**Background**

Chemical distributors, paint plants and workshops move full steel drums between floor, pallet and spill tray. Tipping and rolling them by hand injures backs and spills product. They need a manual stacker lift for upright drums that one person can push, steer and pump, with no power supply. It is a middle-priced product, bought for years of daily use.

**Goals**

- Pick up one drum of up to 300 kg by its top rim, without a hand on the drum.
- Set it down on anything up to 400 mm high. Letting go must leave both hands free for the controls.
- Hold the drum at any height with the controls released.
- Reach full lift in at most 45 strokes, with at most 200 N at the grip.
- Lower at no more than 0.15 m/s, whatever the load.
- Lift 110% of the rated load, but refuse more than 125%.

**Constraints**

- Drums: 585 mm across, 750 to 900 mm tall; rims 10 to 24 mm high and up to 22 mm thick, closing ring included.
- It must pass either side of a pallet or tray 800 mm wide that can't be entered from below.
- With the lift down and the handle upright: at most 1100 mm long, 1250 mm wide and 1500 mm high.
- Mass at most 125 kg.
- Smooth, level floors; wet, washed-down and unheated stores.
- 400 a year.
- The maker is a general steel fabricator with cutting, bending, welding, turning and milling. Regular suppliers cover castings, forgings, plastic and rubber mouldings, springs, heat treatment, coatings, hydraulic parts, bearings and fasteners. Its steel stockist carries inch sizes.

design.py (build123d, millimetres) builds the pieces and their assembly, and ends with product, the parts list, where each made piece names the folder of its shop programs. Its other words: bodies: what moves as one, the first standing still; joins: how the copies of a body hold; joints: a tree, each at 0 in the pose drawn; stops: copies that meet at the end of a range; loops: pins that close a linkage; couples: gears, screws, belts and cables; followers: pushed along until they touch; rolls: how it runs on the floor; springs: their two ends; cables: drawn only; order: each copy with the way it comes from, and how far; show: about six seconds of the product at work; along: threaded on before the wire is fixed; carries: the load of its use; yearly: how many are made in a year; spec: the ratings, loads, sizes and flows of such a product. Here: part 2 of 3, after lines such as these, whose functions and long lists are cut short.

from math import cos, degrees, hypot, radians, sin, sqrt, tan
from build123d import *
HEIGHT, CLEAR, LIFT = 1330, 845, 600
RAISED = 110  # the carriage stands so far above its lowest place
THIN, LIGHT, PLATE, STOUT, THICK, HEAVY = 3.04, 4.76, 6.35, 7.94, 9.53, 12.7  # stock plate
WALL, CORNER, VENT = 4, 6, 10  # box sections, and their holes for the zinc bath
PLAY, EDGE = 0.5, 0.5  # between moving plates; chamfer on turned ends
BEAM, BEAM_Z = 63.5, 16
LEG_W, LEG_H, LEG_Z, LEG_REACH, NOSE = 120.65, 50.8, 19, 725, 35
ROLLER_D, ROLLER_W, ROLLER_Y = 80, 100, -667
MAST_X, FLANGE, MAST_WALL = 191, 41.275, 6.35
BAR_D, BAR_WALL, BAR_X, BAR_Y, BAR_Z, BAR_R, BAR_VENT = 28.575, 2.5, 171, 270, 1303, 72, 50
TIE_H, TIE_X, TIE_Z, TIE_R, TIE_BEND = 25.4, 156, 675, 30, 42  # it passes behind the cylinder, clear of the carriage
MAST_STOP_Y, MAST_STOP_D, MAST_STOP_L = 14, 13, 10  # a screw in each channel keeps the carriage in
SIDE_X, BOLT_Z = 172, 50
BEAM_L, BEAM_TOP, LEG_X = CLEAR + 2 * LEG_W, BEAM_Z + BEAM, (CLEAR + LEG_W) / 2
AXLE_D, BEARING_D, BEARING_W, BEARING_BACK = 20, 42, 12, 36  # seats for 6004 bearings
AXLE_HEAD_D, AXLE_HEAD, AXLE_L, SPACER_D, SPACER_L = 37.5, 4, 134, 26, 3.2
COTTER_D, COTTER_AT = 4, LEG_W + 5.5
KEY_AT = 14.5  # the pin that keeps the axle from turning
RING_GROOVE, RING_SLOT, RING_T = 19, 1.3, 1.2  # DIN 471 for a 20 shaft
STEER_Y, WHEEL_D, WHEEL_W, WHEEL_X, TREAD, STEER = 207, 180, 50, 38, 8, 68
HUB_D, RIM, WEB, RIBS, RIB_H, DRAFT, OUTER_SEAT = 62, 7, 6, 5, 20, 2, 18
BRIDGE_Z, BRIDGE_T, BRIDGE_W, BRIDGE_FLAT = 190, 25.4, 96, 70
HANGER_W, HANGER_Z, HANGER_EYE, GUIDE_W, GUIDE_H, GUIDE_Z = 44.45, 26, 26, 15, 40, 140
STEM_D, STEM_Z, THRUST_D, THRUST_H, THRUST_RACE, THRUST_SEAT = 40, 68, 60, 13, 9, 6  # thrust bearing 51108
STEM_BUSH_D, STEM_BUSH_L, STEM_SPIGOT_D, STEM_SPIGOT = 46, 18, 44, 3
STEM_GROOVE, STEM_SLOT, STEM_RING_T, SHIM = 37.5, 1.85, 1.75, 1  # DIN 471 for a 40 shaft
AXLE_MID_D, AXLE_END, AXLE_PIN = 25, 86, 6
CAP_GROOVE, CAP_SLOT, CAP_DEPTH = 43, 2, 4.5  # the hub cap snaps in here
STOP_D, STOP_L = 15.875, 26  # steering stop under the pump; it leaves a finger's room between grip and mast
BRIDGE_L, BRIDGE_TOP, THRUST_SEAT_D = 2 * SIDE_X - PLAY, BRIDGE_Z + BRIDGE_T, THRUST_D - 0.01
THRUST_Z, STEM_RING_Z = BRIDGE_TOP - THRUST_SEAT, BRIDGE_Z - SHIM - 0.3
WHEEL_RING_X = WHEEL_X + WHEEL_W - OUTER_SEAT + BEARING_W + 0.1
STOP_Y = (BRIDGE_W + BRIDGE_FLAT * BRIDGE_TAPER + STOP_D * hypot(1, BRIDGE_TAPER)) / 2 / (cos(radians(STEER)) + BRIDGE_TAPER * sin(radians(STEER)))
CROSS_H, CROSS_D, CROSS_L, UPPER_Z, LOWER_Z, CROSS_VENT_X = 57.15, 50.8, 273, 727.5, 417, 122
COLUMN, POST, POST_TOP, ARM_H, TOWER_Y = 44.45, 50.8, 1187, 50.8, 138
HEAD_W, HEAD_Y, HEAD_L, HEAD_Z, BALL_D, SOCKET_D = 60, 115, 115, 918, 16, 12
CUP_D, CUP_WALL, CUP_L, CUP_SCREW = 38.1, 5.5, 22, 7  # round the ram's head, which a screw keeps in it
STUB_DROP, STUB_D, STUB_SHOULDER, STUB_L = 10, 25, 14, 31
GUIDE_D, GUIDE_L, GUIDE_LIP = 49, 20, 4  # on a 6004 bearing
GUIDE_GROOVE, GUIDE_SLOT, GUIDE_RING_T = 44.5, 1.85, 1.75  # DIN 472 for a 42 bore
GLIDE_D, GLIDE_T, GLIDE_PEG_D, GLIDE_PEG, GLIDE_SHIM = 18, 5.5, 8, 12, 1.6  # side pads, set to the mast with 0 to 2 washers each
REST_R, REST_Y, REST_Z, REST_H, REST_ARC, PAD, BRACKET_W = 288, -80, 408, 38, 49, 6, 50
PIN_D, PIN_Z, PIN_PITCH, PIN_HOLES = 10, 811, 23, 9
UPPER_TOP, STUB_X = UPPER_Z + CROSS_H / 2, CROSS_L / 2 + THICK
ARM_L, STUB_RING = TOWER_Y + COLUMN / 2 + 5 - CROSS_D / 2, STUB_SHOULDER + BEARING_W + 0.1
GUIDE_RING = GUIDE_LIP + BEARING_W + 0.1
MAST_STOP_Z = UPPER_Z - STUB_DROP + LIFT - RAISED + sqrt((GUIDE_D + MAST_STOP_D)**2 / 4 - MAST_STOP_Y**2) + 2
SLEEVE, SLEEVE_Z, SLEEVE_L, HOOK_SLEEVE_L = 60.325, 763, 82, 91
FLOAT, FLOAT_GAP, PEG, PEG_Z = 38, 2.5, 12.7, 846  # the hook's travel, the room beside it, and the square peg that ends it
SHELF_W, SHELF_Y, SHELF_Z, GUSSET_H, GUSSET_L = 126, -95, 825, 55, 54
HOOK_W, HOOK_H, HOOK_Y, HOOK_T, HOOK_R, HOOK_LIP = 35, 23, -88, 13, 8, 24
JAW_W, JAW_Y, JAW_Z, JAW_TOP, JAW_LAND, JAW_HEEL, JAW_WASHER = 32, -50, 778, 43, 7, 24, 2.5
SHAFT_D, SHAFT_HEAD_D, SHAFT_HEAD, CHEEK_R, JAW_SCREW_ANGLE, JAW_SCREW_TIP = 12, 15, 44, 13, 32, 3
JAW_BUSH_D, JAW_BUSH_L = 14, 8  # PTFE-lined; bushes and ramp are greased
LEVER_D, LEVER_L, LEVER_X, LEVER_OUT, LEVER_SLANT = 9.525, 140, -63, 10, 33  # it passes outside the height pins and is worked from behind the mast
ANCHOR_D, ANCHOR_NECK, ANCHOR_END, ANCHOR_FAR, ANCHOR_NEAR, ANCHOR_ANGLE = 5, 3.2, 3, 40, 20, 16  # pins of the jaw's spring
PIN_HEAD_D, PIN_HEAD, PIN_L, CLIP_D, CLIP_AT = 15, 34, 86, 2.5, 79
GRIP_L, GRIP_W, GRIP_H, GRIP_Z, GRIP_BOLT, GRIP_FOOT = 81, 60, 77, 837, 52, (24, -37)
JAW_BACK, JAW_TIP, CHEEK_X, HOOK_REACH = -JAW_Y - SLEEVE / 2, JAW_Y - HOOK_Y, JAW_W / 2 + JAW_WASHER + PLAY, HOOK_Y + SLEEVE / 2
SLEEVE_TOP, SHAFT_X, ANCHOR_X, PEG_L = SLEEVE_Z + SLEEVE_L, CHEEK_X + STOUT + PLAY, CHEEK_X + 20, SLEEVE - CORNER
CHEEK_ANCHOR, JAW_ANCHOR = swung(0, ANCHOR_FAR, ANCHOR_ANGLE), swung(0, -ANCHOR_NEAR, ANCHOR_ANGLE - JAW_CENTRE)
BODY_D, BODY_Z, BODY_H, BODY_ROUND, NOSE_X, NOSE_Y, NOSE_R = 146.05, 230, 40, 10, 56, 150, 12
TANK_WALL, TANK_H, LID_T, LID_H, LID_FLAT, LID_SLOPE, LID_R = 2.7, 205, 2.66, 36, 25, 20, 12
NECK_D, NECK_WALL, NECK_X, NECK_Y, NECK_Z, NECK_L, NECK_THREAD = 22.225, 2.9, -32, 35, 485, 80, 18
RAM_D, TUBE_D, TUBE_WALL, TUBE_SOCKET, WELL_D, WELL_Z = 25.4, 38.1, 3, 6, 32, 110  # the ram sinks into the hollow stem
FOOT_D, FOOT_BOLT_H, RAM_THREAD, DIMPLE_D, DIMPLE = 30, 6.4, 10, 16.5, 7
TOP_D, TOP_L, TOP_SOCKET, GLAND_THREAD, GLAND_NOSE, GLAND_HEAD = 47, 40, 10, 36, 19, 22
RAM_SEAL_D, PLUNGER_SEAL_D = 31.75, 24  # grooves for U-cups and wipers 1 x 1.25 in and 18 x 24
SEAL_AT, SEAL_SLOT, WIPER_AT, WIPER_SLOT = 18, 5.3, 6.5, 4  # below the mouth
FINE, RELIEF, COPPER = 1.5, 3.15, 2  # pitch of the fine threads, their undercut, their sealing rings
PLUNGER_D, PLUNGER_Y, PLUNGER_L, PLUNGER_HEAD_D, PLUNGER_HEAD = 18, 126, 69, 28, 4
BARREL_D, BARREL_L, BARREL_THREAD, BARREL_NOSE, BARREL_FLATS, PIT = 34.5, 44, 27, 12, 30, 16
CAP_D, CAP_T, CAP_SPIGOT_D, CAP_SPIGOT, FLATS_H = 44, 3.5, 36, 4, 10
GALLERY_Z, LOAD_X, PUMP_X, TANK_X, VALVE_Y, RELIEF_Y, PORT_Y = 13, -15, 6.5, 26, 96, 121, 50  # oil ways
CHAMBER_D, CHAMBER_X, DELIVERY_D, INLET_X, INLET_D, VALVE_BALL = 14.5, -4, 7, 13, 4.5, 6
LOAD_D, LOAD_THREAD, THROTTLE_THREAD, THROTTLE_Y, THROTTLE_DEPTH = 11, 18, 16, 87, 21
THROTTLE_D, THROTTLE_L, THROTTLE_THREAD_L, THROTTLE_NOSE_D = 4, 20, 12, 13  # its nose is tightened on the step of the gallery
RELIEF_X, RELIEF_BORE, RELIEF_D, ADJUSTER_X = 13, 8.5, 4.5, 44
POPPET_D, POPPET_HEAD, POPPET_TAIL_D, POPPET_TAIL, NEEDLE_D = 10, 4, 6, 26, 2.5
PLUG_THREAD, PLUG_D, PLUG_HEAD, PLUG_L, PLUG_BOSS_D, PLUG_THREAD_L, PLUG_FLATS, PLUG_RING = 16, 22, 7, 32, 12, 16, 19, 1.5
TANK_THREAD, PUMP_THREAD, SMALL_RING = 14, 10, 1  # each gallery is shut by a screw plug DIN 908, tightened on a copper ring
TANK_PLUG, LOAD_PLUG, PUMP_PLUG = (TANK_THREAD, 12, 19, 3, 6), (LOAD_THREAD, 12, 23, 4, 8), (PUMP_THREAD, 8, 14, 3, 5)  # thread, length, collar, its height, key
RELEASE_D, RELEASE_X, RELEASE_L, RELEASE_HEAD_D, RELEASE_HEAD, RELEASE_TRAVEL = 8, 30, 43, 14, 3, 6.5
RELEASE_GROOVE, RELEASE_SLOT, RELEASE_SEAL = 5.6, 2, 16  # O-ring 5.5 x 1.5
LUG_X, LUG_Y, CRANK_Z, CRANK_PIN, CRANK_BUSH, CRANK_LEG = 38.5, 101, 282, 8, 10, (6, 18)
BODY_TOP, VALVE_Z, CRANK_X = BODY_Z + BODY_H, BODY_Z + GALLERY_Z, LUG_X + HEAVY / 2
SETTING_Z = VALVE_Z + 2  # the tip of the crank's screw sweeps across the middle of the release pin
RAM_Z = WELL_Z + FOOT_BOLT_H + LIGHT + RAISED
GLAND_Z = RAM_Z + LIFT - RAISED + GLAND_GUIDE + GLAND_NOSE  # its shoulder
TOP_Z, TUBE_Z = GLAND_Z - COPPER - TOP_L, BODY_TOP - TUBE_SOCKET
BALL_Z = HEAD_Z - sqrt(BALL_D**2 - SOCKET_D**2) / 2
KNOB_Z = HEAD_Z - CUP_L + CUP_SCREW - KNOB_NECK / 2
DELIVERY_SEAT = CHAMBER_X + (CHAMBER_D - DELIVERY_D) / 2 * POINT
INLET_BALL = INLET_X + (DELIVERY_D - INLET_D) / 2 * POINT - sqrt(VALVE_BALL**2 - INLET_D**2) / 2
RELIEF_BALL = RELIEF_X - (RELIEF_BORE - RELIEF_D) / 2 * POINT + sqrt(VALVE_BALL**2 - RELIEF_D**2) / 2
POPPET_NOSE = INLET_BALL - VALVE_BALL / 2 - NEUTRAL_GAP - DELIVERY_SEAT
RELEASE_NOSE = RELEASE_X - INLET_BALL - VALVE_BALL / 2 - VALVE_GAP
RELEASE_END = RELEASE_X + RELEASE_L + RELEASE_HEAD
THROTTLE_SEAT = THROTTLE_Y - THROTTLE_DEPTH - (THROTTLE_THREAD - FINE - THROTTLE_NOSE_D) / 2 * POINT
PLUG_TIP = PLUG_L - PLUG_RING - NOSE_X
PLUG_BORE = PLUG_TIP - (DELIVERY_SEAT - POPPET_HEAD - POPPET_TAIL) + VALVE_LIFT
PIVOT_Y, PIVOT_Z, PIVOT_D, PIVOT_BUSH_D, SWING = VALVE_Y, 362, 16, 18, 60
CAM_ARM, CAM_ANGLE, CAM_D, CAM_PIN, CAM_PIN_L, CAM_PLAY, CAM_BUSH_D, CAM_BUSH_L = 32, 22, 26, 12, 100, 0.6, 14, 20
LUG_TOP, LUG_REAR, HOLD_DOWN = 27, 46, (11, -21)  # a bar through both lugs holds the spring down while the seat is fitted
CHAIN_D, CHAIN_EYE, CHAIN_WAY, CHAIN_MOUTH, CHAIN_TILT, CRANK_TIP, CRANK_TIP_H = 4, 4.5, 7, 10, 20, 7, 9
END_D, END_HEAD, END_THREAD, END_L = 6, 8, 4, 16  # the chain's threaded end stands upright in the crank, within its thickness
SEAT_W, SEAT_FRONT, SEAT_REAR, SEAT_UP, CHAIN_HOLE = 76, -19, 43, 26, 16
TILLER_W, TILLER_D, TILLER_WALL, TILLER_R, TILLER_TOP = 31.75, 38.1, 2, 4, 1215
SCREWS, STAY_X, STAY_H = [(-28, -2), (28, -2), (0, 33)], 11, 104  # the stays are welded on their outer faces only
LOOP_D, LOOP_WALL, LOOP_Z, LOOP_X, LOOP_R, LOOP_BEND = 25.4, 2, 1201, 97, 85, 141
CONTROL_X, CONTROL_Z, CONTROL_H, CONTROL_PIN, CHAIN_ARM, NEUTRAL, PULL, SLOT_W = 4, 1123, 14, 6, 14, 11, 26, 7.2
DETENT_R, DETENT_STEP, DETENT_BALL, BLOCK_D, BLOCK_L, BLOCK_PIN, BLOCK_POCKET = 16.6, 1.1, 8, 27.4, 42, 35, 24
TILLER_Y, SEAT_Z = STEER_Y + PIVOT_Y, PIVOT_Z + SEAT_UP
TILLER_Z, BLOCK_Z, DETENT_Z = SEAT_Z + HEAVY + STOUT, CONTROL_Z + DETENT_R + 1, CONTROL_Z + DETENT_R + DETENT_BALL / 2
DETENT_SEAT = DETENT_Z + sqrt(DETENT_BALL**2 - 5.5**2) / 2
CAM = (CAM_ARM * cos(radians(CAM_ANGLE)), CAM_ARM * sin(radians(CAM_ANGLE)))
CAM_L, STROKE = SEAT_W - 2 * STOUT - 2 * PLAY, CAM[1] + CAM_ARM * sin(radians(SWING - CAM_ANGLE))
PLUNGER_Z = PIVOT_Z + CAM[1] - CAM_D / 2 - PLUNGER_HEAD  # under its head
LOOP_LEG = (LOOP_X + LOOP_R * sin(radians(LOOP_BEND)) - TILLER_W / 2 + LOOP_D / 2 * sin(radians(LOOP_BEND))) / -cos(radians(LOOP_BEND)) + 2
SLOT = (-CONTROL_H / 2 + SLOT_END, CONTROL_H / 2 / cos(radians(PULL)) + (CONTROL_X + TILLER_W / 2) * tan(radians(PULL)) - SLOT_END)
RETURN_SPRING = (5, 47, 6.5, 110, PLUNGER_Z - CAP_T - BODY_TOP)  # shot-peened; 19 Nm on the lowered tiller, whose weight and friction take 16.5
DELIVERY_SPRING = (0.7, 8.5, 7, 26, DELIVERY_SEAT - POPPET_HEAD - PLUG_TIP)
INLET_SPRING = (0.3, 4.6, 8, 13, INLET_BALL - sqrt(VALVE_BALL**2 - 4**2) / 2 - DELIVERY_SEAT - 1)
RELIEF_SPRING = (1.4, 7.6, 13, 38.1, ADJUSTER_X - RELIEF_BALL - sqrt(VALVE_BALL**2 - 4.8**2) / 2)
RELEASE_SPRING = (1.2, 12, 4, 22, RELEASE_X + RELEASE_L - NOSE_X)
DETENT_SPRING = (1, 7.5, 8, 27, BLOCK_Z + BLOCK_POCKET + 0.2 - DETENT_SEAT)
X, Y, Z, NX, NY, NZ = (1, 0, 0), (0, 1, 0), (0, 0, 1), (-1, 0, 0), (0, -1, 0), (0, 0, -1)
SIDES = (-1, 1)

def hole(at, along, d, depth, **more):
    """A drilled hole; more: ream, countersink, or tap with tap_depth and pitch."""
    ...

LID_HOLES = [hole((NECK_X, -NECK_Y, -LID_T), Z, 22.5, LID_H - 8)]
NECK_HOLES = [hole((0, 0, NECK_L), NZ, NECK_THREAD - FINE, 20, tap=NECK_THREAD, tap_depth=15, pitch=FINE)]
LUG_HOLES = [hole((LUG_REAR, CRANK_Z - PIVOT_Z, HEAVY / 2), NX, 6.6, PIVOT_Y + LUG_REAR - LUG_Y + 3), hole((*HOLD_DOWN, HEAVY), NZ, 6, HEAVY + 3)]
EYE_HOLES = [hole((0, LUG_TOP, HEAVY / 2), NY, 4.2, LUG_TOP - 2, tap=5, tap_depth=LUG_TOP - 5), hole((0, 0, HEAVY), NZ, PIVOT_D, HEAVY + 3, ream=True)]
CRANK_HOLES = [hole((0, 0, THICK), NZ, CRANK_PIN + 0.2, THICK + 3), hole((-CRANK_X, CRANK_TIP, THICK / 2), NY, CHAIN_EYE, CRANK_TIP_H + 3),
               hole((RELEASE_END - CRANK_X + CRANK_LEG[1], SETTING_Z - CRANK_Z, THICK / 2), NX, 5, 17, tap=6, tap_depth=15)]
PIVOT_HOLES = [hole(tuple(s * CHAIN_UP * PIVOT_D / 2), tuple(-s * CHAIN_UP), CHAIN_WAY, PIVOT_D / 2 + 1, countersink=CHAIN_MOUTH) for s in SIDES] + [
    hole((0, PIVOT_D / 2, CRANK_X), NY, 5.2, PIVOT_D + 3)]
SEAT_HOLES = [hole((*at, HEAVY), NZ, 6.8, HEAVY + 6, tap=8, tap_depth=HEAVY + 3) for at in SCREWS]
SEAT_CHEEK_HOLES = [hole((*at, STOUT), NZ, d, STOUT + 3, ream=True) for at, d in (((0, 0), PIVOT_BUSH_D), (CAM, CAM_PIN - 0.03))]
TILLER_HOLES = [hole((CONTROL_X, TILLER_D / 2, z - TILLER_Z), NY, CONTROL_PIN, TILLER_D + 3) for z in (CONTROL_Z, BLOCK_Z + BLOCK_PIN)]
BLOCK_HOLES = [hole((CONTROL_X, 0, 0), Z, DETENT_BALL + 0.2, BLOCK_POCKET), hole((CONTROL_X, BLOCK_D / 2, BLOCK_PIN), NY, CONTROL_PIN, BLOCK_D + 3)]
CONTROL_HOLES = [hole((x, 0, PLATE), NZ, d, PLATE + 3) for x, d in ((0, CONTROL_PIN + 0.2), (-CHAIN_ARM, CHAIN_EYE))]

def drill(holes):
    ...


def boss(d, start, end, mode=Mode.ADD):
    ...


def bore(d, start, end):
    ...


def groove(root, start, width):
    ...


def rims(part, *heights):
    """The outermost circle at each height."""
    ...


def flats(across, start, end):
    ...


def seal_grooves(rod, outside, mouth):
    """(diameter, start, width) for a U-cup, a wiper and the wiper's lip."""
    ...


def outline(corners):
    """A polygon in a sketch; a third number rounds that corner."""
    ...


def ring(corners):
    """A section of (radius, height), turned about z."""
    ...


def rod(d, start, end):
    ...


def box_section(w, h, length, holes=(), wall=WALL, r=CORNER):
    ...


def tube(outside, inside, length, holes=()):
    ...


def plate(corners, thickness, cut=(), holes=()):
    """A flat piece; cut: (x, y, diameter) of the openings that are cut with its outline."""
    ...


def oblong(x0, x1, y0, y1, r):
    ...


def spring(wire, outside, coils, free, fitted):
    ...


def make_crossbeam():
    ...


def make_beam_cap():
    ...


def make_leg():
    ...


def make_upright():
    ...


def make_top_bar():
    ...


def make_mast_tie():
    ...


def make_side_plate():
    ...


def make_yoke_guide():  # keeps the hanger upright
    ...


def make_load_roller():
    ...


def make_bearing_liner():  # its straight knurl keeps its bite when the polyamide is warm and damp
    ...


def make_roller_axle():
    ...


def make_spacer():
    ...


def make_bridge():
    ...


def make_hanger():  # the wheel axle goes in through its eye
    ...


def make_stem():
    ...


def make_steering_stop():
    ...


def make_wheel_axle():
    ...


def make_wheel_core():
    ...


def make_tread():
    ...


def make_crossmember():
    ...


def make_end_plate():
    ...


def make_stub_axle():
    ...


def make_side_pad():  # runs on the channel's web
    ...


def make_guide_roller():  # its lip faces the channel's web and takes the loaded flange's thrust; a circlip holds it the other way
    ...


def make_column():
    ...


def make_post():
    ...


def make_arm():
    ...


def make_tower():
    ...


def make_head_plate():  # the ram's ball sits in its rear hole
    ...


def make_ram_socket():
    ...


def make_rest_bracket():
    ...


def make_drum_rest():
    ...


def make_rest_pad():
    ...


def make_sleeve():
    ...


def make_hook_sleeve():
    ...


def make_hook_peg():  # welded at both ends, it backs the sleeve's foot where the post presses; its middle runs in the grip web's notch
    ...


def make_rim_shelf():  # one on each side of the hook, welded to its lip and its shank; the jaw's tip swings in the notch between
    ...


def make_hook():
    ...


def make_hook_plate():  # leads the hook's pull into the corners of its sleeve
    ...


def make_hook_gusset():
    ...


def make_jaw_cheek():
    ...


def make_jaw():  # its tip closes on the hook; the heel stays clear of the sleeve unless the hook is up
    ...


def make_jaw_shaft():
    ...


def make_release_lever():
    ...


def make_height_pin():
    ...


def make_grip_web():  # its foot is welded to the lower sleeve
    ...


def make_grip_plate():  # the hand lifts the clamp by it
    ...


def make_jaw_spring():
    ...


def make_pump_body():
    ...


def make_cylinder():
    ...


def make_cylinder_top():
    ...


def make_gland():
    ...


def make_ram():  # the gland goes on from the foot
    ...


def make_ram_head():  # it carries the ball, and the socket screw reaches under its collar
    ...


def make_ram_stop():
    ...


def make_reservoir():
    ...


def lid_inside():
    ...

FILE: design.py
def make_reservoir_lid():
    with BuildPart() as p:
        with BuildSketch(Plane.XZ):
            offset(lid_inside(), LID_T)
            add(lid_inside(), mode=Mode.SUBTRACT)
            with Locations((TUBE_D / 2 + 0.1, LID_H)):
                Rectangle(BODY_D, BODY_D, align=(Align.MIN, Align.MAX), mode=Mode.INTERSECT)
        revolve(axis=Axis.Z)
        drill(LID_HOLES)
    return p.part


def make_filler_neck():
    return tube(NECK_D, NECK_D - 2 * NECK_WALL, NECK_L, NECK_HOLES)

def make_pivot_lug():  # the roller's pin runs in its slot, which ends the tiller's swing both ways
    foot, front, short = BODY_TOP - PIVOT_Z, LUG_Y - PIVOT_Y, degrees(CAM_PLAY / CAM_ARM)
    with BuildPart() as p:
        with BuildSketch():
            outline([(front, foot), (LUG_REAR, foot), (LUG_REAR, LUG_TOP, 18), (-17, LUG_TOP, 12), (-17, -30, 10), (front, -55, 10)])
            with BuildLine(mode=Mode.PRIVATE) as path:
                CenterArc((0, 0), CAM_ARM, CAM_ANGLE - SWING + short, SWING - 2 * short)
            SlotArc(path.wire(), CAM_PIN + 2 * CAM_PLAY, mode=Mode.SUBTRACT)
        extrude(amount=HEAVY, dir=Z)
        drill(LUG_HOLES + EYE_HOLES)
    return p.part


def make_barrel():
    with BuildPart() as p:
        boss(BARREL_THREAD, -BARREL_NOSE, 0)
        boss(BARREL_D, 0, BARREL_L)
        chamfer(rims(p, -BARREL_NOSE, BARREL_L), 1)
        groove(BARREL_THREAD - 2.3, -RELIEF, RELIEF)
        bore(PLUNGER_D, -BARREL_NOSE, BARREL_L)
        for d, start, width in seal_grooves(PLUNGER_D, PLUNGER_SEAL_D, BARREL_L):
            bore(d, start, start + width)
        with BuildSketch(Plane.XY.offset(BARREL_L)):
            Circle(BARREL_D)
            RegularPolygon(BARREL_FLATS / 2, 6, major_radius=False, mode=Mode.SUBTRACT)
        extrude(amount=-FLATS_H, mode=Mode.SUBTRACT)
    return p.part


def make_plunger():
    with BuildPart() as p:
        add(rod(PLUNGER_D - 0.05, -PLUNGER_L, 0))
        boss(PLUNGER_HEAD_D, 0, PLUNGER_HEAD)
    return p.part


def make_spring_cap():
    with BuildPart() as p:
        boss(CAP_D, -CAP_T, 0)
        boss(CAP_SPIGOT_D, -CAP_T - CAP_SPIGOT, -CAP_T)
        bore(PLUNGER_D + PLAY, -CAP_T - CAP_SPIGOT, 0)
    return p.part


def make_poppet():  # its origin lies in the plane of the seat
    r, head = DELIVERY_D / 2, POPPET_D / 2
    with BuildPart() as p:
        with BuildSketch(Plane.XZ):
            outline([(0, -POPPET_HEAD), (head, -POPPET_HEAD), (head, r - head), (r - 1, 1), (0, 1)])
        revolve(axis=Axis.Z)
        boss(NEEDLE_D, 0, POPPET_NOSE)
        boss(POPPET_TAIL_D - 0.2, -POPPET_HEAD - POPPET_TAIL, -POPPET_HEAD)
    return p.part


def make_valve_plug():
    with BuildPart() as p:
        boss(PLUG_D, -PLUG_HEAD, 0)
        boss(PLUG_THREAD, 0, PLUG_THREAD_L)
        boss(PLUG_BOSS_D, PLUG_THREAD_L, PLUG_L)
        chamfer(rims(p, PLUG_THREAD_L), 1)
        groove(PLUG_THREAD - 2.3, 0, RELIEF)
        drill([hole((0, 0, PLUG_L), NZ, POPPET_TAIL_D, PLUG_BORE)])
        flats(PLUG_FLATS, -PLUG_HEAD, -2)
    return p.part


def make_release_pin():
    with BuildPart() as p:
        boss(NEEDLE_D, -RELEASE_NOSE, 0)
        boss(RELEASE_D - 0.05, 0, RELEASE_L)
        boss(RELEASE_HEAD_D, RELEASE_L, RELEASE_L + RELEASE_HEAD)
        chamfer(rims(p, 0), EDGE)
        groove(RELEASE_GROOVE, RELEASE_SEAL - RELEASE_SLOT / 2, RELEASE_SLOT)
    return p.part


def make_crank():  # it hangs on the chain, its toe just clear of the pump body; the screw in its leg sets the three positions
    toe, tip, low = BODY_TOP + 1.5 - CRANK_Z, -CRANK_X - 8, SETTING_Z - CRANK_Z - 8
    inner, outer = (RELEASE_END - CRANK_X + x for x in CRANK_LEG)
    under = CRANK_TIP - CRANK_TIP_H
    return plate([(tip, CRANK_TIP, 3), (tip, under, 3), (-34, under, 3), (-30, toe, 2), (-22, toe, 2), (-18, -8, 4), (22, -8, 8),
                  (inner, -22, 8), (inner, low, 2), (outer, low, 2), (outer, -14, 15), (26, 11, 15), (-34, CRANK_TIP)], THICK, holes=CRANK_HOLES)


def make_return_spring():
    return spring(*RETURN_SPRING)


def make_delivery_spring():
    return spring(*DELIVERY_SPRING)


def make_inlet_spring():
    return spring(*INLET_SPRING)


def make_relief_spring():
    return spring(*RELIEF_SPRING)


def make_release_spring():
    return spring(*RELEASE_SPRING)


# Tiller

def make_pivot_pin():  # the chain's hole leans back, so that the swinging tiller moves the chain by less than 0.5
    end = LUG_X + HEAVY + 2
    with BuildPart() as p:
        boss(PIVOT_D - 0.05, -end, end)
        chamfer(rims(p, -end, end), 2 * EDGE)
        drill(PIVOT_HOLES)
    return p.part


def make_seat_plate():
    return plate(oblong(-SEAT_W / 2, SEAT_W / 2, SEAT_FRONT, SEAT_REAR, 3), HEAVY, [(0, 0, CHAIN_HOLE)], SEAT_HOLES)


def make_seat_cheek():  # its notch leaves room for the tap under a tiller screw
    y = SCREWS[0][1]
    notch = [(y + 6, SEAT_UP), (y + 6, SEAT_UP - 8, 4), (y - 6, SEAT_UP - 8, 4), (y - 6, SEAT_UP)]
    corners = [(SEAT_FRONT + 3, SEAT_UP), (SEAT_FRONT + 3, -17, 14), (22, -17, 20), (SEAT_REAR, -4, 10), (SEAT_REAR, SEAT_UP)]
    return plate(corners + notch, STOUT, holes=SEAT_CHEEK_HOLES)


def make_pump_roller():
    with BuildPart() as p:
        boss(CAM_D, -CAM_L / 2, CAM_L / 2)
        chamfer(rims(p, -CAM_L / 2, CAM_L / 2), EDGE)
        bore(CAM_BUSH_D, -CAM_L / 2, CAM_L / 2)
    return p.part


def make_tiller_flange():
    return plate(oblong(-SEAT_W / 2, SEAT_W / 2, SEAT_FRONT - 3, SEAT_REAR + 3, 10), STOUT, [(0, 0, CHAIN_HOLE)] + [(*at, 9) for at in SCREWS])


def make_tiller_tube():
    with BuildPart() as p:
        add(box_section(TILLER_W, TILLER_D, TILLER_TOP - TILLER_Z, TILLER_HOLES, TILLER_WALL, TILLER_R))
        with BuildSketch(Plane.YZ):
            with Locations((0, CONTROL_Z - TILLER_Z + sum(SLOT) / 2)):
                SlotCenterToCenter(SLOT[1] - SLOT[0], SLOT_W, rotation=90)
        extrude(amount=-TILLER_W, mode=Mode.SUBTRACT)
    return p.part


def make_tiller_stay():
    return plate([(0, 0), (SEAT_REAR - TILLER_D / 2, 0), (SEAT_REAR - TILLER_D / 2, 6), (4, STAY_H), (0, STAY_H)], LIGHT)


def make_grip_loop():
    with BuildPart() as p:
        with BuildLine():
            top = Line((TILLER_W / 2, 0), (LOOP_X, 0))
            bend = JernArc(top @ 1, top % 1, LOOP_R, -LOOP_BEND)
            Line(bend @ 1, bend @ 1 + (bend % 1) * LOOP_LEG)
        with BuildSketch(Plane.YZ.offset(TILLER_W / 2)):
            Circle(LOOP_D / 2)
            Circle(LOOP_D / 2 - LOOP_WALL, mode=Mode.SUBTRACT)
        sweep()
        with Locations((TILLER_W / 2, -2 * LOOP_R, 0)):
            Box(LOOP_R, 3 * LOOP_R, LOOP_R, align=(Align.MAX, Align.CENTER, Align.CENTER), mode=Mode.SUBTRACT)
    return p.part


def make_control_lever():  # the detent ball drops off the step of its lobe at neutral
    h = CONTROL_H / 2
    with BuildPart() as p:
        with BuildSketch():
            with BuildLine():
                Line((0, h), (-35, h))
                ThreePointArc((-35, h), (-95, -11), (-131, -43))
                ThreePointArc((-131, -43), (-130, -47), (-126, -47))
                ThreePointArc((-126, -47), (-95, -25), (-35, -h))
                Line((-35, -h), (0, -h))
                ThreePointArc((0, -h), (h, 0), (0, h))
            make_face()
            with BuildLine():
                lobe = CenterArc((0, 0), DETENT_R, 86, PULL + 10)
                Polyline(lobe @ 1, (-CHAIN_ARM, 0), (h, 0), lobe @ 0)
            make_face()
            with BuildLine(mode=Mode.PRIVATE) as path:
                CenterArc((0, 0), DETENT_R - DETENT_STEP + DETENT_BALL / 2, 90 + NEUTRAL, PULL)
            SlotArc(path.wire(), DETENT_BALL, mode=Mode.SUBTRACT)
        extrude(amount=PLATE, dir=Z)
        drill(CONTROL_HOLES)
    return p.part


def make_detent_block():
    return tube(BLOCK_D, 0, BLOCK_L, BLOCK_HOLES)


def make_detent_spring():
    return spring(*DETENT_SPRING)


# Bought parts

def hex_bolt(d, length, across, head):
    with BuildPart() as p:
        with BuildSketch():
            RegularPolygon(across / 2, 6, major_radius=False)
        extrude(amount=head)
        boss(d, -length, 0)
    return p.part


def hex_nut(d, across, height, collar=0):
    with BuildPart() as p:
        with BuildSketch():
            RegularPolygon(across / 2, 6, major_radius=False)
        extrude(amount=height)
        boss(across - 1.5, 0, height + collar)
        bore(d, 0, height + collar)
    return p.part


def socket_screw(key, *steps):
    """Steps of (diameter, from, to), the uppermost first."""
    with BuildPart() as p:
        for step in steps:
            boss(*step)
        with BuildSketch(Plane.XY.offset(steps[0][2])):
            RegularPolygon(key / 2, 6, major_radius=False)
        extrude(amount=-0.7 * key, mode=Mode.SUBTRACT)
    return p.part


def screw_plug(d, length, collar, height, key):
    return socket_screw(key, (collar, 0, height), (d, -length, 0))


def copper_ring(d, thickness):
    return tube(d + 4, d + 0.2, thickness)


def throttle():
    with BuildPart() as p:
        add(socket_screw(8, (THROTTLE_THREAD, -THROTTLE_THREAD_L, 0), (THROTTLE_NOSE_D, -THROTTLE_L, -THROTTLE_THREAD_L)))
        bore(THROTTLE_D, -THROTTLE_L, 0)
    return p.part


def chain_end():  # the chain's last link is riveted to its flat
    with BuildPart() as p:
        boss(END_D, 0, END_HEAD)
        flats(CHAIN_D, 2, END_HEAD)
        boss(END_THREAD, -END_L, 0)
    return p.part


def dome_nut():
    with BuildPart() as p:
        add(hex_nut(10, 16, 8))
        boss(15, 8, 20)
        fillet(rims(p, 20), 7)
        bore(10, 0, 12)
    return p.part


def anchor_pin(length):
    with BuildPart() as p:
        boss(ANCHOR_D, -length, 0)
        groove(ANCHOR_NECK, -ANCHOR_END - 1, 2)
    return p.part


def u_cup(inside, outside):  # its lips point to the oil, and are drawn unsqueezed
    a, b, h = inside / 2, outside / 2, SEAL_SLOT - PLAY
    return ring([(a + 0.05, h), (a - 0.3, 0.6), (a + 0.6, 0), ((a + b) / 2, h / 2), (b - 0.6, 0), (b + 0.3, 0.6), (b - 0.05, h)])


def wiper(inside, outside):
    a, b, h = inside / 2, outside / 2, WIPER_SLOT - 0.2
    return ring([(a + 0.2, 0), (b + 0.15, 0), (b + 0.15, h), (a + 1.2, h), (a + 0.5, WIPER_AT + PLAY), (a - 0.3, WIPER_AT + PLAY)])


def ball(d):
    with BuildPart() as p:
        Sphere(d / 2)
    return p.part


def o_ring(inside, cord):
    with BuildPart() as p:
        Torus((inside + cord) / 2, cord / 2)
    return p.part


def circlip(inside, outside, thickness):
    with BuildPart() as p:
        add(tube(outside, inside, thickness))
        with Locations((outside / 2, 0, 0)):
            Box(outside / 2, 3, 2 * thickness, mode=Mode.SUBTRACT)
    return p.part


def r_clip():
    with BuildPart() as p:
        with BuildLine():
            leg = Line((-12, 0), (18, 0))
            eye = JernArc(leg @ 1, leg % 1, 6, 200)
            TangentArc(eye @ 1, (0, PIN_D / 2 + CLIP_D / 2 + 0.05), tangent=eye % 1)
        with BuildSketch(Plane.YZ.offset(-12)):
            Circle(CLIP_D / 2)
        sweep()
    return p.part


def tube_insert(w, h, wall, r):
    with BuildPart() as p:
        with BuildSketch():
            RectangleRounded(w, h, r)
        extrude(amount=3)
        with BuildSketch():
            RectangleRounded(w - 2 * wall, h - 2 * wall, r - wall)
            RectangleRounded(w - 4 * wall, h - 4 * wall, 1, mode=Mode.SUBTRACT)
        extrude(amount=-10)
    return p.part


def hub_cap():
    with BuildPart() as p:
        boss(BEARING_D + 8, 0, 6)
        fillet(rims(p, 6), 5)
        boss(BEARING_D - 0.1, 0.2 - CAP_DEPTH, 0)
        boss(CAP_GROOVE - 0.2, 0.2 - CAP_DEPTH, CAP_SLOT - CAP_DEPTH - 0.1)
        chamfer(rims(p, 0.2 - CAP_DEPTH), 0.8)
        bore(BEARING_D - 3, -CAP_DEPTH, 3)
    return p.part


def breather():
    with BuildPart() as p:
        boss(30, 0, 50)
        fillet(rims(p, 50), 4)
        boss(NECK_THREAD, -12, 0)
        bore(10, -12, 40)
    return p.part


# A piece's z axis points this way
RIGHT, FRONT, DOWN = Plane.YZ.location, Plane.XZ.location, Rot(180, 0, 0)
LEFT, REAR = Rot(0, 0, 180) * RIGHT, Rot(0, 0, 180) * FRONT
OUT = {-1: LEFT, 1: RIGHT}
VALVE = STEER_Y + VALVE_Y
ROLLERS = [(s * LEG_X, ROLLER_Y, ROLLER_D / 2) for s in SIDES]
STUBS = [(s, z - STUB_DROP) for z in (LOWER_Z, UPPER_Z) for s in SIDES]
PINS = [(-1, PIN_Z), (1, PIN_Z + PIN_PITCH)]
SPRING_FROM, SPRING_TO = (Vector(ANCHOR_X - ANCHOR_END, JAW_Y + at.X, JAW_Z + at.Y) for at in (JAW_ANCHOR, CHEEK_ANCHOR))

if __name__ == "__main__":
    pump, pivot, jaw = Pos(0, STEER_Y, 0), Pos(0, TILLER_Y, PIVOT_Z), Pos(0, JAW_Y, JAW_Z)
    valve, relief = Pos(0, VALVE, VALVE_Z), Pos(0, STEER_Y + RELIEF_Y, VALVE_Z)
    plunger, rest = Pos(0, STEER_Y + PLUNGER_Y, 0), Pos(0, REST_Y - REST_R, REST_Z) * Rot(0, 0, -REST_ARC / 2)
    tank_way, load_way, pump_way = (pump * Pos(x, NOSE_Y, VALVE_Z) * REAR for x in (TANK_X, LOAD_X, PUMP_X))
    rollers = [Pos(at) * RIGHT for at in ROLLERS]
    wheels = [Pos(s * WHEEL_X, STEER_Y, WHEEL_D / 2) * OUT[s] for s in SIDES]
    stubs = [Pos(s * STUB_X, 0, z) * OUT[s] for s, z in STUBS]
    guides = [at * Pos(0, 0, STUB_SHOULDER + BEARING_W + GUIDE_LIP) * DOWN for at in stubs]
    pins = [Pos(-s * SLEEVE / 2, 0, z) * OUT[s] for s, z in PINS]

    mast_stops = [Pos(s * (MAST_X - MAST_WALL), s * MAST_STOP_Y, MAST_STOP_Z) * OUT[-s] for s in SIDES]
    gland, barrel = pump * Pos(0, 0, GLAND_Z), plunger * Pos(0, 0, BODY_TOP + COPPER)
    hook, detent = Pos(0, -SLEEVE / 2, SHELF_Z), Pos(CONTROL_X, TILLER_Y, 0)
    bearings = [at * Pos(0, 0, z) for at in rollers for z in (-ROLLER_W / 2, ROLLER_W / 2 - BEARING_W)]
    bearings += [at * Pos(0, 0, z) for at in wheels for z in (0, WHEEL_W - OUTER_SEAT)] + [at * Pos(0, 0, STUB_SHOULDER) for at in stubs]

    def pair(place, x, thickness):
        """Two upright plates, their inner faces x from the middle."""
        return [place * Pos(at, 0, 0) * RIGHT for at in (-x - thickness, x)]

    assembly = Compound(children=[
        Pos(-BEAM_L / 2, 0, BEAM_Z + BEAM / 2) * Rot(0, 90, 0) * make_crossbeam(),  # Crossbeam-1
        *[Pos(s * BEAM_L / 2, 0, BEAM_Z + BEAM / 2) * OUT[s] * make_beam_cap() for s in SIDES],  # Beam cap
        *[Pos(s * LEG_X, -BEAM / 2, LEG_Z + LEG_H / 2) * FRONT * make_leg() for s in SIDES],  # Leg
        *[Pos(s * MAST_X, 0, BEAM_TOP) * Rot(0, 0, s * 90) * make_upright() for s in SIDES],  # Upright
        Pos(0, BEAM / 2, BAR_Z) * make_top_bar(),  # Top bar-1
        Pos(0, BEAM / 2, TIE_Z + TIE_H / 2) * make_mast_tie(),  # Mast tie-1
        *[at * tube(MAST_STOP_D, 8.4, MAST_STOP_L) for at in mast_stops],  # Stop spacer
        *[at * Pos(0, 0, MAST_STOP_L) * socket_screw(6, (MAST_STOP_D, 0, 8), (8, -16, 0)) for at in mast_stops],  # Mast stop
        *[at * make_side_plate() for at in pair(Pos(), SIDE_X, THICK)],  # Side plate
        *[at * make_yoke_guide() for y in (-HANGER_W / 2 - PLAY - GUIDE_W, HANGER_W / 2 + PLAY) for at in pair(pump * Pos(0, y, GUIDE_Z), SIDE_X - THICK, THICK)],  # Yoke guide
        *[at * Pos(0, 0, -ROLLER_W / 2) * make_load_roller() for at in rollers],  # Load roller
        *[Pos(at) * OUT[s] * Pos(0, 0, ROLLER_W / 2) * make_bearing_liner() for at in ROLLERS for s in SIDES],  # Bearing liner
        *[at * Pos(0, 0, -LEG_W / 2) * make_roller_axle() for at in rollers],  # Roller axle
        *[at * Pos(0, 0, z) * make_spacer() for at in rollers for z in (-ROLLER_W / 2 - SPACER_L, ROLLER_W / 2)],  # Spacer
        *[at * Pos(0, 0, LEG_W / 2) * tube(37, 21, 3) for at in rollers],  # Axle washer
        *[Pos(at) * Pos(COTTER_AT - LEG_W / 2, 0, -18) * tube(COTTER_D, 2.4, 36) for at in ROLLERS],  # Cotter pin
        *[at * Pos(KEY_AT, 0, -LEG_W / 2 - AXLE_HEAD) * tube(COTTER_D, 2.4, 8) for at in rollers],  # Key pin
        *[at * tube(27, AXLE_D, BEARING_W) for at in bearings],  # Inner ring
        *[at * tube(BEARING_D, 27.5, BEARING_W) for at in bearings],  # Outer ring
        pump * Pos(0, 0, BRIDGE_Z) * make_bridge(),  # Bridge-1
        *[at * make_hanger() for at in pair(pump, BRIDGE_L / 2 - THICK, THICK)],  # Hanger
        *[pump * Pos(s * (BRIDGE_L / 2 - THICK), 0, BOLT_Z) * OUT[-s] * hex_bolt(12, 35, 18, 7.5) for s in SIDES],  # Yoke bolt
        *[pump * Pos(s * (SIDE_X + THICK), 0, BOLT_Z) * OUT[s] * hex_nut(12, 18, 10.8, 3.6) for s in SIDES],  # Yoke nut
        pump * Pos(0, 0, BRIDGE_Z) * tube(STEM_BUSH_D, STEM_D + 0.02, STEM_BUSH_L),  # Stem bush-1
        pump * Pos(0, 0, THRUST_Z) * tube(THRUST_D, STEM_D + 2, THRUST_RACE),  # Thrust race-1
        pump * Pos(0, 0, THRUST_Z + THRUST_RACE) * tube(THRUST_D, STEM_D, THRUST_H - THRUST_RACE),  # Thrust washer-1
        pump * Pos(0, 0, STEM_Z) * make_stem(),  # Stem-1
        pump * Pos(0, 0, STEM_RING_Z) * tube(STEM_D + 10, STEM_D + 0.1, SHIM),  # Shim-1
        pump * Pos(0, 0, STEM_RING_Z - STEM_RING_T) * circlip(STEM_GROOVE, STEM_D + 9, STEM_RING_T),  # Stem ring-1
        pump * Pos(0, STOP_Y, BODY_Z - STOP_L) * make_steering_stop(),  # Steering stop-1
        pump * Pos(0, 0, WHEEL_D / 2) * RIGHT * make_wheel_axle(),  # Wheel axle-1
        pump * Pos(0, STEM_D / 2, WHEEL_D / 2) * FRONT * tube(AXLE_PIN, 3.6, STEM_D),  # Axle pin-1
        *[at * make_wheel_core() for at in wheels],  # Wheel core
        *[at * make_tread() for at in wheels],  # Tread
        *[at * Pos(0, 0, WHEEL_W) * hub_cap() for at in wheels],  # Hub cap
        *[at * circlip(RING_GROOVE, AXLE_D + 5, RING_T) for at in [w * Pos(0, 0, WHEEL_RING_X - WHEEL_X) for w in wheels] + [s * Pos(0, 0, STUB_RING) for s in stubs]],  # Circlip
        *[Pos(-CROSS_L / 2, 0, z) * RIGHT * make_crossmember() for z in (LOWER_Z, UPPER_Z)],  # Crossmember
        *[at * Pos(0, STUB_DROP, -THICK) * make_end_plate() for at in stubs],  # End plate
        *[at * make_stub_axle() for at in stubs],  # Stub axle
        *[at * make_guide_roller() for at in guides],  # Guide roller
        *[at * Pos(0, 0, GUIDE_RING) * circlip(BEARING_D - 5, GUIDE_GROOVE, GUIDE_RING_T) for at in guides],  # Guide ring
        *[at * Pos(0, 0, STUB_L) * tube(16, 8.4, GLIDE_SHIM) for at in stubs],  # Pad shim
        *[at * Pos(0, 0, STUB_L + GLIDE_SHIM) * make_side_pad() for at in stubs],  # Side pad
        Pos(0, 0, LOWER_Z + CROSS_H / 2) * make_column(),  # Column-1
        Pos(0, 0, UPPER_TOP) * make_post(),  # Post-1
        Pos(0, 0, POST_TOP) * tube_insert(POST, POST, WALL, CORNER),  # Post cap-1
        Pos(0, CROSS_D / 2, UPPER_TOP - ARM_H / 2) * REAR * make_arm(),  # Arm-1
        Pos(0, TOWER_Y, UPPER_TOP) * make_tower(),  # Tower-1
        Pos(0, HEAD_Y, HEAD_Z) * make_head_plate(),  # Head plate-1
        pump * Pos(0, 0, HEAD_Z - CUP_L) * make_ram_socket(),  # Ram socket-1
        pump * Pos(CUP_D / 2, 0, HEAD_Z - CUP_L + CUP_SCREW) * RIGHT * socket_screw(5, (10, 0, 6), (6, -8, 0)),  # Socket screw-1
        Pos(0, -CROSS_D / 2, REST_Z) * make_rest_bracket(),  # Rest bracket-1
        rest * make_drum_rest(),  # Drum rest-1
        rest * make_rest_pad(),  # Rest pad-1
        Pos(0, 0, SLEEVE_Z) * make_sleeve(),  # Sleeve-1
        Pos(0, 0, SLEEVE_TOP) * make_hook_sleeve(),  # Hook sleeve-1
        Pos(-PEG_L / 2, (SLEEVE + PEG) / 2, PEG_Z + PEG / 2) * RIGHT * make_hook_peg(),  # Hook peg-1
        *[hook * at * make_rim_shelf() for at in (Pos(0, 0, THICK) * Rot(0, 180, 0), Pos())],  # Rim shelf
        hook * FRONT * make_hook_plate(),  # Hook plate-1
        hook * Pos(-HOOK_W / 2, 0, 0) * RIGHT * make_hook(),  # Hook-1
        hook * Pos(-STOUT / 2, 0, 0) * RIGHT * make_hook_gusset(),  # Hook gusset-1
        *[at * make_jaw_cheek() for at in pair(jaw, CHEEK_X, STOUT)],  # Jaw cheek
        *[at * tube(JAW_BUSH_D, SHAFT_D, JAW_BUSH_L) for at in pair(jaw, CHEEK_X, JAW_BUSH_L)],  # Jaw bush
        jaw * Pos(-JAW_W / 2, 0, 0) * RIGHT * make_jaw(),  # Jaw-1
        *[at * tube(24, 13, JAW_WASHER) for at in pair(jaw, JAW_W / 2, JAW_WASHER)],  # Jaw washer
        jaw * Pos(-SHAFT_X, 0, 0) * RIGHT * make_jaw_shaft(),  # Jaw shaft-1
        jaw * Pos(LEVER_X, 0, 0) * Rot(LEVER_SLANT - 90, 0, 0) * Pos(0, 0, -LEVER_OUT) * make_release_lever(),  # Release lever-1
        jaw * Rot(JAW_SCREW_ANGLE + 90, 0, 0) * Pos(0, 0, JAW_SCREW_TIP + 10) * socket_screw(2.5, (5, -10, 0)),  # Jaw screw-1
        jaw * Pos(ANCHOR_X, JAW_ANCHOR.X, JAW_ANCHOR.Y) * RIGHT * anchor_pin(36),  # Jaw anchor-1
        jaw * Pos(ANCHOR_X, CHEEK_ANCHOR.X, CHEEK_ANCHOR.Y) * RIGHT * anchor_pin(20),  # Cheek anchor-1
        Plane(SPRING_FROM, z_dir=SPRING_TO - SPRING_FROM).location * Pos(0, 0, ANCHOR_D / 2) * make_jaw_spring(),  # Jaw spring-1
        *[at * make_height_pin() for at in pins],  # Height pin
        *[Pos(s * (CLIP_AT - SLEEVE / 2), 0, z) * RIGHT * r_clip() for s, z in PINS],  # R-clip
        Pos(-HEAVY / 2, SLEEVE / 2, GRIP_Z) * RIGHT * make_grip_web(),  # Grip web-1
        Pos(0, SLEEVE / 2, GRIP_Z + GRIP_H) * make_grip_plate(),  # Grip plate-1
        Pos(0, SLEEVE / 2 + GRIP_BOLT, GRIP_Z + GRIP_H + PLATE) * tube(24, 8.4, 2),  # Grip washer-1
        Pos(0, SLEEVE / 2 + GRIP_BOLT, GRIP_Z + GRIP_H + PLATE + 2) * hex_bolt(8, 20, 13, 5.3),  # Grip bolt-1
        pump * Pos(0, 0, BODY_Z) * make_pump_body(),  # Pump body-1
        pump * Pos(0, 0, TUBE_Z) * make_cylinder(),  # Cylinder-1
        pump * Pos(0, 0, TOP_Z) * make_cylinder_top(),  # Cylinder top-1
        pump * Pos(0, 0, GLAND_Z - COPPER) * tube(GLAND_THREAD + 6, GLAND_THREAD + 0.2, COPPER),  # Gland washer-1
        gland * make_gland(),  # Gland-1
        gland * Pos(0, 0, GLAND_HEAD - SEAL_AT + PLAY) * u_cup(RAM_D, RAM_SEAL_D),  # Ram seal-1
        gland * Pos(0, 0, GLAND_HEAD - WIPER_AT) * wiper(RAM_D, RAM_SEAL_D),  # Ram wiper-1
        pump * Pos(0, 0, RAM_Z) * make_ram(),  # Ram-1
        pump * Pos(0, 0, KNOB_Z) * make_ram_head(),  # Ram head-1
        pump * Pos(0, 0, RAM_Z - LIGHT) * make_ram_stop(),  # Ram stop-1
        pump * Pos(0, 0, RAM_Z - LIGHT) * DOWN * hex_bolt(10, 20, 16, FOOT_BOLT_H),  # Ram bolt-1
        pump * Pos(0, 0, BALL_Z) * ball(BALL_D),  # Ram ball-1
        pump * Pos(0, 0, BODY_TOP) * make_reservoir(),  # Reservoir-1
        pump * Pos(0, 0, BODY_TOP + TANK_H + LID_H) * DOWN * make_reservoir_lid(),  # Reservoir lid-1
        pump * Pos(NECK_X, NECK_Y, NECK_Z) * make_filler_neck(),  # Filler neck-1
        pump * Pos(NECK_X, NECK_Y, NECK_Z + NECK_L) * breather(),  # Breather-1
        *[at * make_pivot_lug() for at in pair(pivot, LUG_X, HEAVY)],  # Pivot lug
        tank_way * copper_ring(TANK_THREAD, PLUG_RING),  # Gallery washer-1
        tank_way * Pos(0, 0, PLUG_RING) * screw_plug(*TANK_PLUG),  # Gallery plug-1
        load_way * copper_ring(LOAD_THREAD, PLUG_RING),  # Load washer-1
        load_way * Pos(0, 0, PLUG_RING) * screw_plug(*LOAD_PLUG),  # Load plug-1
        pump * Pos(LOAD_X, THROTTLE_SEAT + THROTTLE_L, VALVE_Z) * REAR * throttle(),  # Throttle-1
        pump_way * copper_ring(PUMP_THREAD, SMALL_RING),  # Small washer-1
        pump_way * Pos(0, 0, SMALL_RING) * screw_plug(*PUMP_PLUG),  # Small plug-1
        plunger * Pos(0, 0, BODY_TOP) * tube(BARREL_THREAD + 5, BARREL_THREAD + 0.2, COPPER),  # Barrel washer-1
        barrel * make_barrel(),  # Barrel-1

        barrel * Pos(0, 0, BARREL_L - SEAL_AT + PLAY) * u_cup(PLUNGER_D, PLUNGER_SEAL_D),  # Plunger seal-1
        barrel * Pos(0, 0, BARREL_L - WIPER_AT) * wiper(PLUNGER_D, PLUNGER_SEAL_D),  # Plunger wiper-1
        plunger * Pos(0, 0, PLUNGER_Z) * make_plunger(),  # Plunger-1
        plunger * Pos(0, 0, PLUNGER_Z) * make_spring_cap(),  # Spring cap-1
        plunger * Pos(0, 0, BODY_TOP) * make_return_spring(),  # Return spring-1
        valve * Pos(INLET_BALL, 0, 0) * ball(VALVE_BALL),  # Inlet ball-1
        valve * Pos(DELIVERY_SEAT + 1, 0, 0) * RIGHT * make_inlet_spring(),  # Inlet spring-1
        valve * Pos(DELIVERY_SEAT, 0, 0) * RIGHT * make_poppet(),  # Poppet-1
        valve * Pos(PLUG_TIP, 0, 0) * RIGHT * make_delivery_spring(),  # Delivery spring-1
        valve * Pos(-NOSE_X, 0, 0) * LEFT * copper_ring(PLUG_THREAD, PLUG_RING),  # Plug washer-1
        valve * Pos(-NOSE_X - PLUG_RING, 0, 0) * RIGHT * make_valve_plug(),  # Valve plug-1
        valve * Pos(RELEASE_X, 0, 0) * RIGHT * make_release_pin(),  # Release pin-1
        valve * Pos(RELEASE_X + RELEASE_SEAL, 0, 0) * RIGHT * o_ring(5.5, 1.5),  # Release seal-1
        valve * Pos(NOSE_X, 0, 0) * RIGHT * make_release_spring(),  # Release spring-1
        relief * Pos(RELIEF_BALL, 0, 0) * ball(VALVE_BALL),  # Relief ball-1
        relief * Pos(ADJUSTER_X, 0, 0) * LEFT * make_relief_spring(),  # Relief spring-1
        relief * Pos(ADJUSTER_X + 30, 0, 0) * RIGHT * socket_screw(5, (10, -30, 0)),  # Adjuster-1
        *[relief * Pos(NOSE_X + x, 0, 0) * RIGHT * tube(16, 10.2, 1) for x in (0, 6)],  # Adjuster washer
        relief * Pos(NOSE_X + 1, 0, 0) * RIGHT * hex_nut(10, 16, 5),  # Adjuster nut-1
        relief * Pos(NOSE_X + 7, 0, 0) * RIGHT * dome_nut(),  # Adjuster cap-1
        Pos(CRANK_X, VALVE + THICK / 2, CRANK_Z) * FRONT * make_crank(),  # Crank-1
        Pos(RELEASE_END + 25, VALVE, SETTING_Z) * RIGHT * socket_screw(3, (6, -25, 0)),  # Setting screw-1
        Pos(RELEASE_END + CRANK_LEG[1], VALVE, SETTING_Z) * RIGHT * hex_nut(6, 10, 3),  # Setting nut-1
        Pos(0, VALVE, CRANK_Z + CRANK_TIP) * chain_end(),  # Chain end-1
        Pos(0, VALVE, CRANK_Z + CRANK_TIP - CRANK_TIP_H) * DOWN * hex_nut(END_THREAD, 7, 3.2, 1.8),  # Chain nut-1
        pump * Pos(CRANK_X, LUG_Y, CRANK_Z) * FRONT * tube(CRANK_PIN, 6.1, CRANK_BUSH),  # Crank bush-1
        pump * Pos(CRANK_X, PIVOT_Y + LUG_REAR, CRANK_Z) * REAR * hex_bolt(6, 60, 10, 4),  # Crank screw-1
        pump * Pos(CRANK_X, LUG_Y - CRANK_BUSH, CRANK_Z) * FRONT * hex_nut(6, 10, 5.2, 1.8),  # Crank nut-1
        pivot * RIGHT * make_pivot_pin(),  # Pivot pin-1
        pivot * Pos(CRANK_X, 0, LUG_TOP) * socket_screw(4, (8.5, 0, 5), (5, -25, 0)),  # Pivot screw-1
        Pos(0, TILLER_Y, SEAT_Z) * make_seat_plate(),  # Seat plate-1
        *[at * make_seat_cheek() for at in pair(pivot, SEAT_W / 2 - STOUT, STOUT)],  # Seat cheek
        *[pivot * Pos(s * SEAT_W / 2, 0, 0) * OUT[-s] * tube(PIVOT_BUSH_D, PIVOT_D, 10) for s in SIDES],  # Pivot bush
        pivot * Pos(-CAM_PIN_L / 2, *CAM) * RIGHT * tube(CAM_PIN, 0, CAM_PIN_L),  # Roller pin-1
        pivot * Pos(0, *CAM) * RIGHT * make_pump_roller(),  # Pump roller-1
        *[pivot * Pos(s * CAM_L / 2, *CAM) * OUT[-s] * tube(CAM_BUSH_D, CAM_PIN + 0.05, CAM_BUSH_L) for s in SIDES],  # Roller bush
        Pos(0, TILLER_Y, TILLER_Z - STOUT) * make_tiller_flange(),  # Tiller flange-1
        *[Pos(x, TILLER_Y + y, TILLER_Z) * socket_screw(6, (13, 0, 8), (8, -20, 0)) for x, y in SCREWS],  # Tiller screw
        Pos(0, TILLER_Y, TILLER_Z) * make_tiller_tube(),  # Tiller tube-1
        *[at * make_tiller_stay() for at in pair(Pos(0, TILLER_Y + TILLER_D / 2, TILLER_Z), STAY_X - LIGHT / 2, LIGHT)],  # Tiller stay
        *[Pos(0, TILLER_Y, LOOP_Z) * at * make_grip_loop() for at in (REAR, FRONT)],  # Grip loop
        Pos(0, TILLER_Y, TILLER_TOP) * tube_insert(TILLER_W, TILLER_D, TILLER_WALL, TILLER_R),  # Tiller cap-1
        Pos(CONTROL_X, TILLER_Y + PLATE / 2, CONTROL_Z) * FRONT * make_control_lever(),  # Control lever-1
        *[detent * Pos(0, 20, z) * FRONT * tube(CONTROL_PIN, 3.6, 40) for z in (CONTROL_Z, BLOCK_Z + BLOCK_PIN)],  # Control pin
        Pos(0, TILLER_Y, BLOCK_Z) * make_detent_block(),  # Detent block-1
        detent * Pos(0, 0, DETENT_Z) * ball(DETENT_BALL),  # Detent ball-1
        detent * Pos(0, 0, DETENT_SEAT) * make_detent_spring(),  # Detent spring-1
    ])


def made(material, finish, *names):
    return {n: {"folder": n.lower().replace(" ", "_"), "material": material, "finish": finish} for n in names}


def bought(what, finish="zinc steel", thread=None, **more):
    """thread: diameter, pitch and length below the origin."""
    if thread:
        more["threads"] = [{"male": True, "d": thread[0], "pitch": thread[1], "from": (0, 0, 0), "to": (0, 0, -thread[2])}]
    return {"bought": what, "finish": finish, **more}


def ones(*names):
    return [n if n[-1].isdigit() else n + "-1" for n in names]


def each(name, last, first=1):
    return [f"{name}-{k}" for k in range(first, last + 1)]


def join(how, base, *others):
    return [[*ones(other, base), how] for other in others]


def put(name, way=Z, travel=60):
    return {"put": ones(*name) if isinstance(name, list) else [name] if name[0] == "@" else ones(name), "from": way, "travel": travel}


def put_by(name, *path):
    return {"put": [name] if name[0] == "@" else ones(name), "path": path}


def both(name, travel=60, outside=True, first=1):
    """The left copy, then the right one."""
    return [put(f"{name}-{first + k}", (s if outside else -s, 0, 0), travel) for k, s in enumerate(SIDES)]


def group(name, *steps):
    return {"group": name, "steps": list(steps)}


def joint(kind, name, on, at, axis, span=None, **more):
    return {"name": name, "type": kind, "on": on, "moves": name, "at": at, "axis": axis, **({"range": span} if span else {}), **more}


def coil(name, start, end, at, way, sizes):
    return {"copy": name + "-1", "from": [start, at], "to": [end, tuple(Vector(at) + Vector(way) * sizes[-1])]}


def bearing(k):
    return [f"Inner ring-{k}", f"Outer ring-{k}"]


S235, S355, FREE, C45, ZINC, BLACK = "mild steel S235", "structural steel S355", "free-cutting steel 11SMnPb30", "steel C45", "zinc steel", "#2b2b2d paint"
CRANK_SWING, TRAVEL = CHAIN_ARM * PULL / CRANK_X, (-RAISED, LIFT - RAISED)

product = {
    "name": "Hydraulic drum lifter",
    "yearly": 400,
    "pieces": {
        **made(S355, ZINC, "Crossbeam", "Leg", "Upright", "Crossmember", "Column", "Post", "Arm", "Tower", "Head plate", "Stub axle",
               "Sleeve", "Hook sleeve", "Hook plate", "Hook", "Rim shelf", "Jaw cheek", "Jaw shaft"),
        **made(S235, ZINC, "Beam cap", "Top bar", "Mast tie", "Side plate", "Yoke guide", "End plate", "Ram socket", "Rest bracket", "Drum rest",
               "Hook peg", "Hook gusset", "Grip web", "Grip plate", "Release lever", "Crank"),
        **made(S355, BLACK, "Pump body", "Stem", "Cylinder", "Cylinder top", "Pivot lug", "Seat plate", "Seat cheek", "Tiller tube"),
        **made(S235, BLACK, "Bridge", "Hanger", "Steering stop", "Reservoir", "Filler neck", "Tiller flange", "Tiller stay", "Grip loop", "Control lever"),
        **made("steel DC01", BLACK, "Reservoir lid"),
        **made(C45, ZINC, "Roller axle", "Wheel axle", "Guide roller", "Height pin", "Ram head"),
        **made("case-hardening steel 16MnCr5", "blackened steel", "Pump roller"),
        **made("alloy steel 42CrMo4", ZINC, "Jaw", "Pivot pin"),
        **made(FREE, ZINC, "Bearing liner", "Spacer", "Barrel", "Spring cap", "Valve plug"),
        **made("stainless steel 420", "steel", "Release pin"),
        **made(C45, "chrome", "Plunger"),
        **made("alloy steel 42CrMo4", "steel", "Poppet"),
        **made("hardened shaft steel", "chrome", "Ram"),
        **made(S355, "steel", "Ram stop"),
        **made("brass C360", "brass", "Gland"),
        **made("cast iron", "black paint", "Wheel core"),
        **made("TPU", "#c8202a plastic", "Tread"),
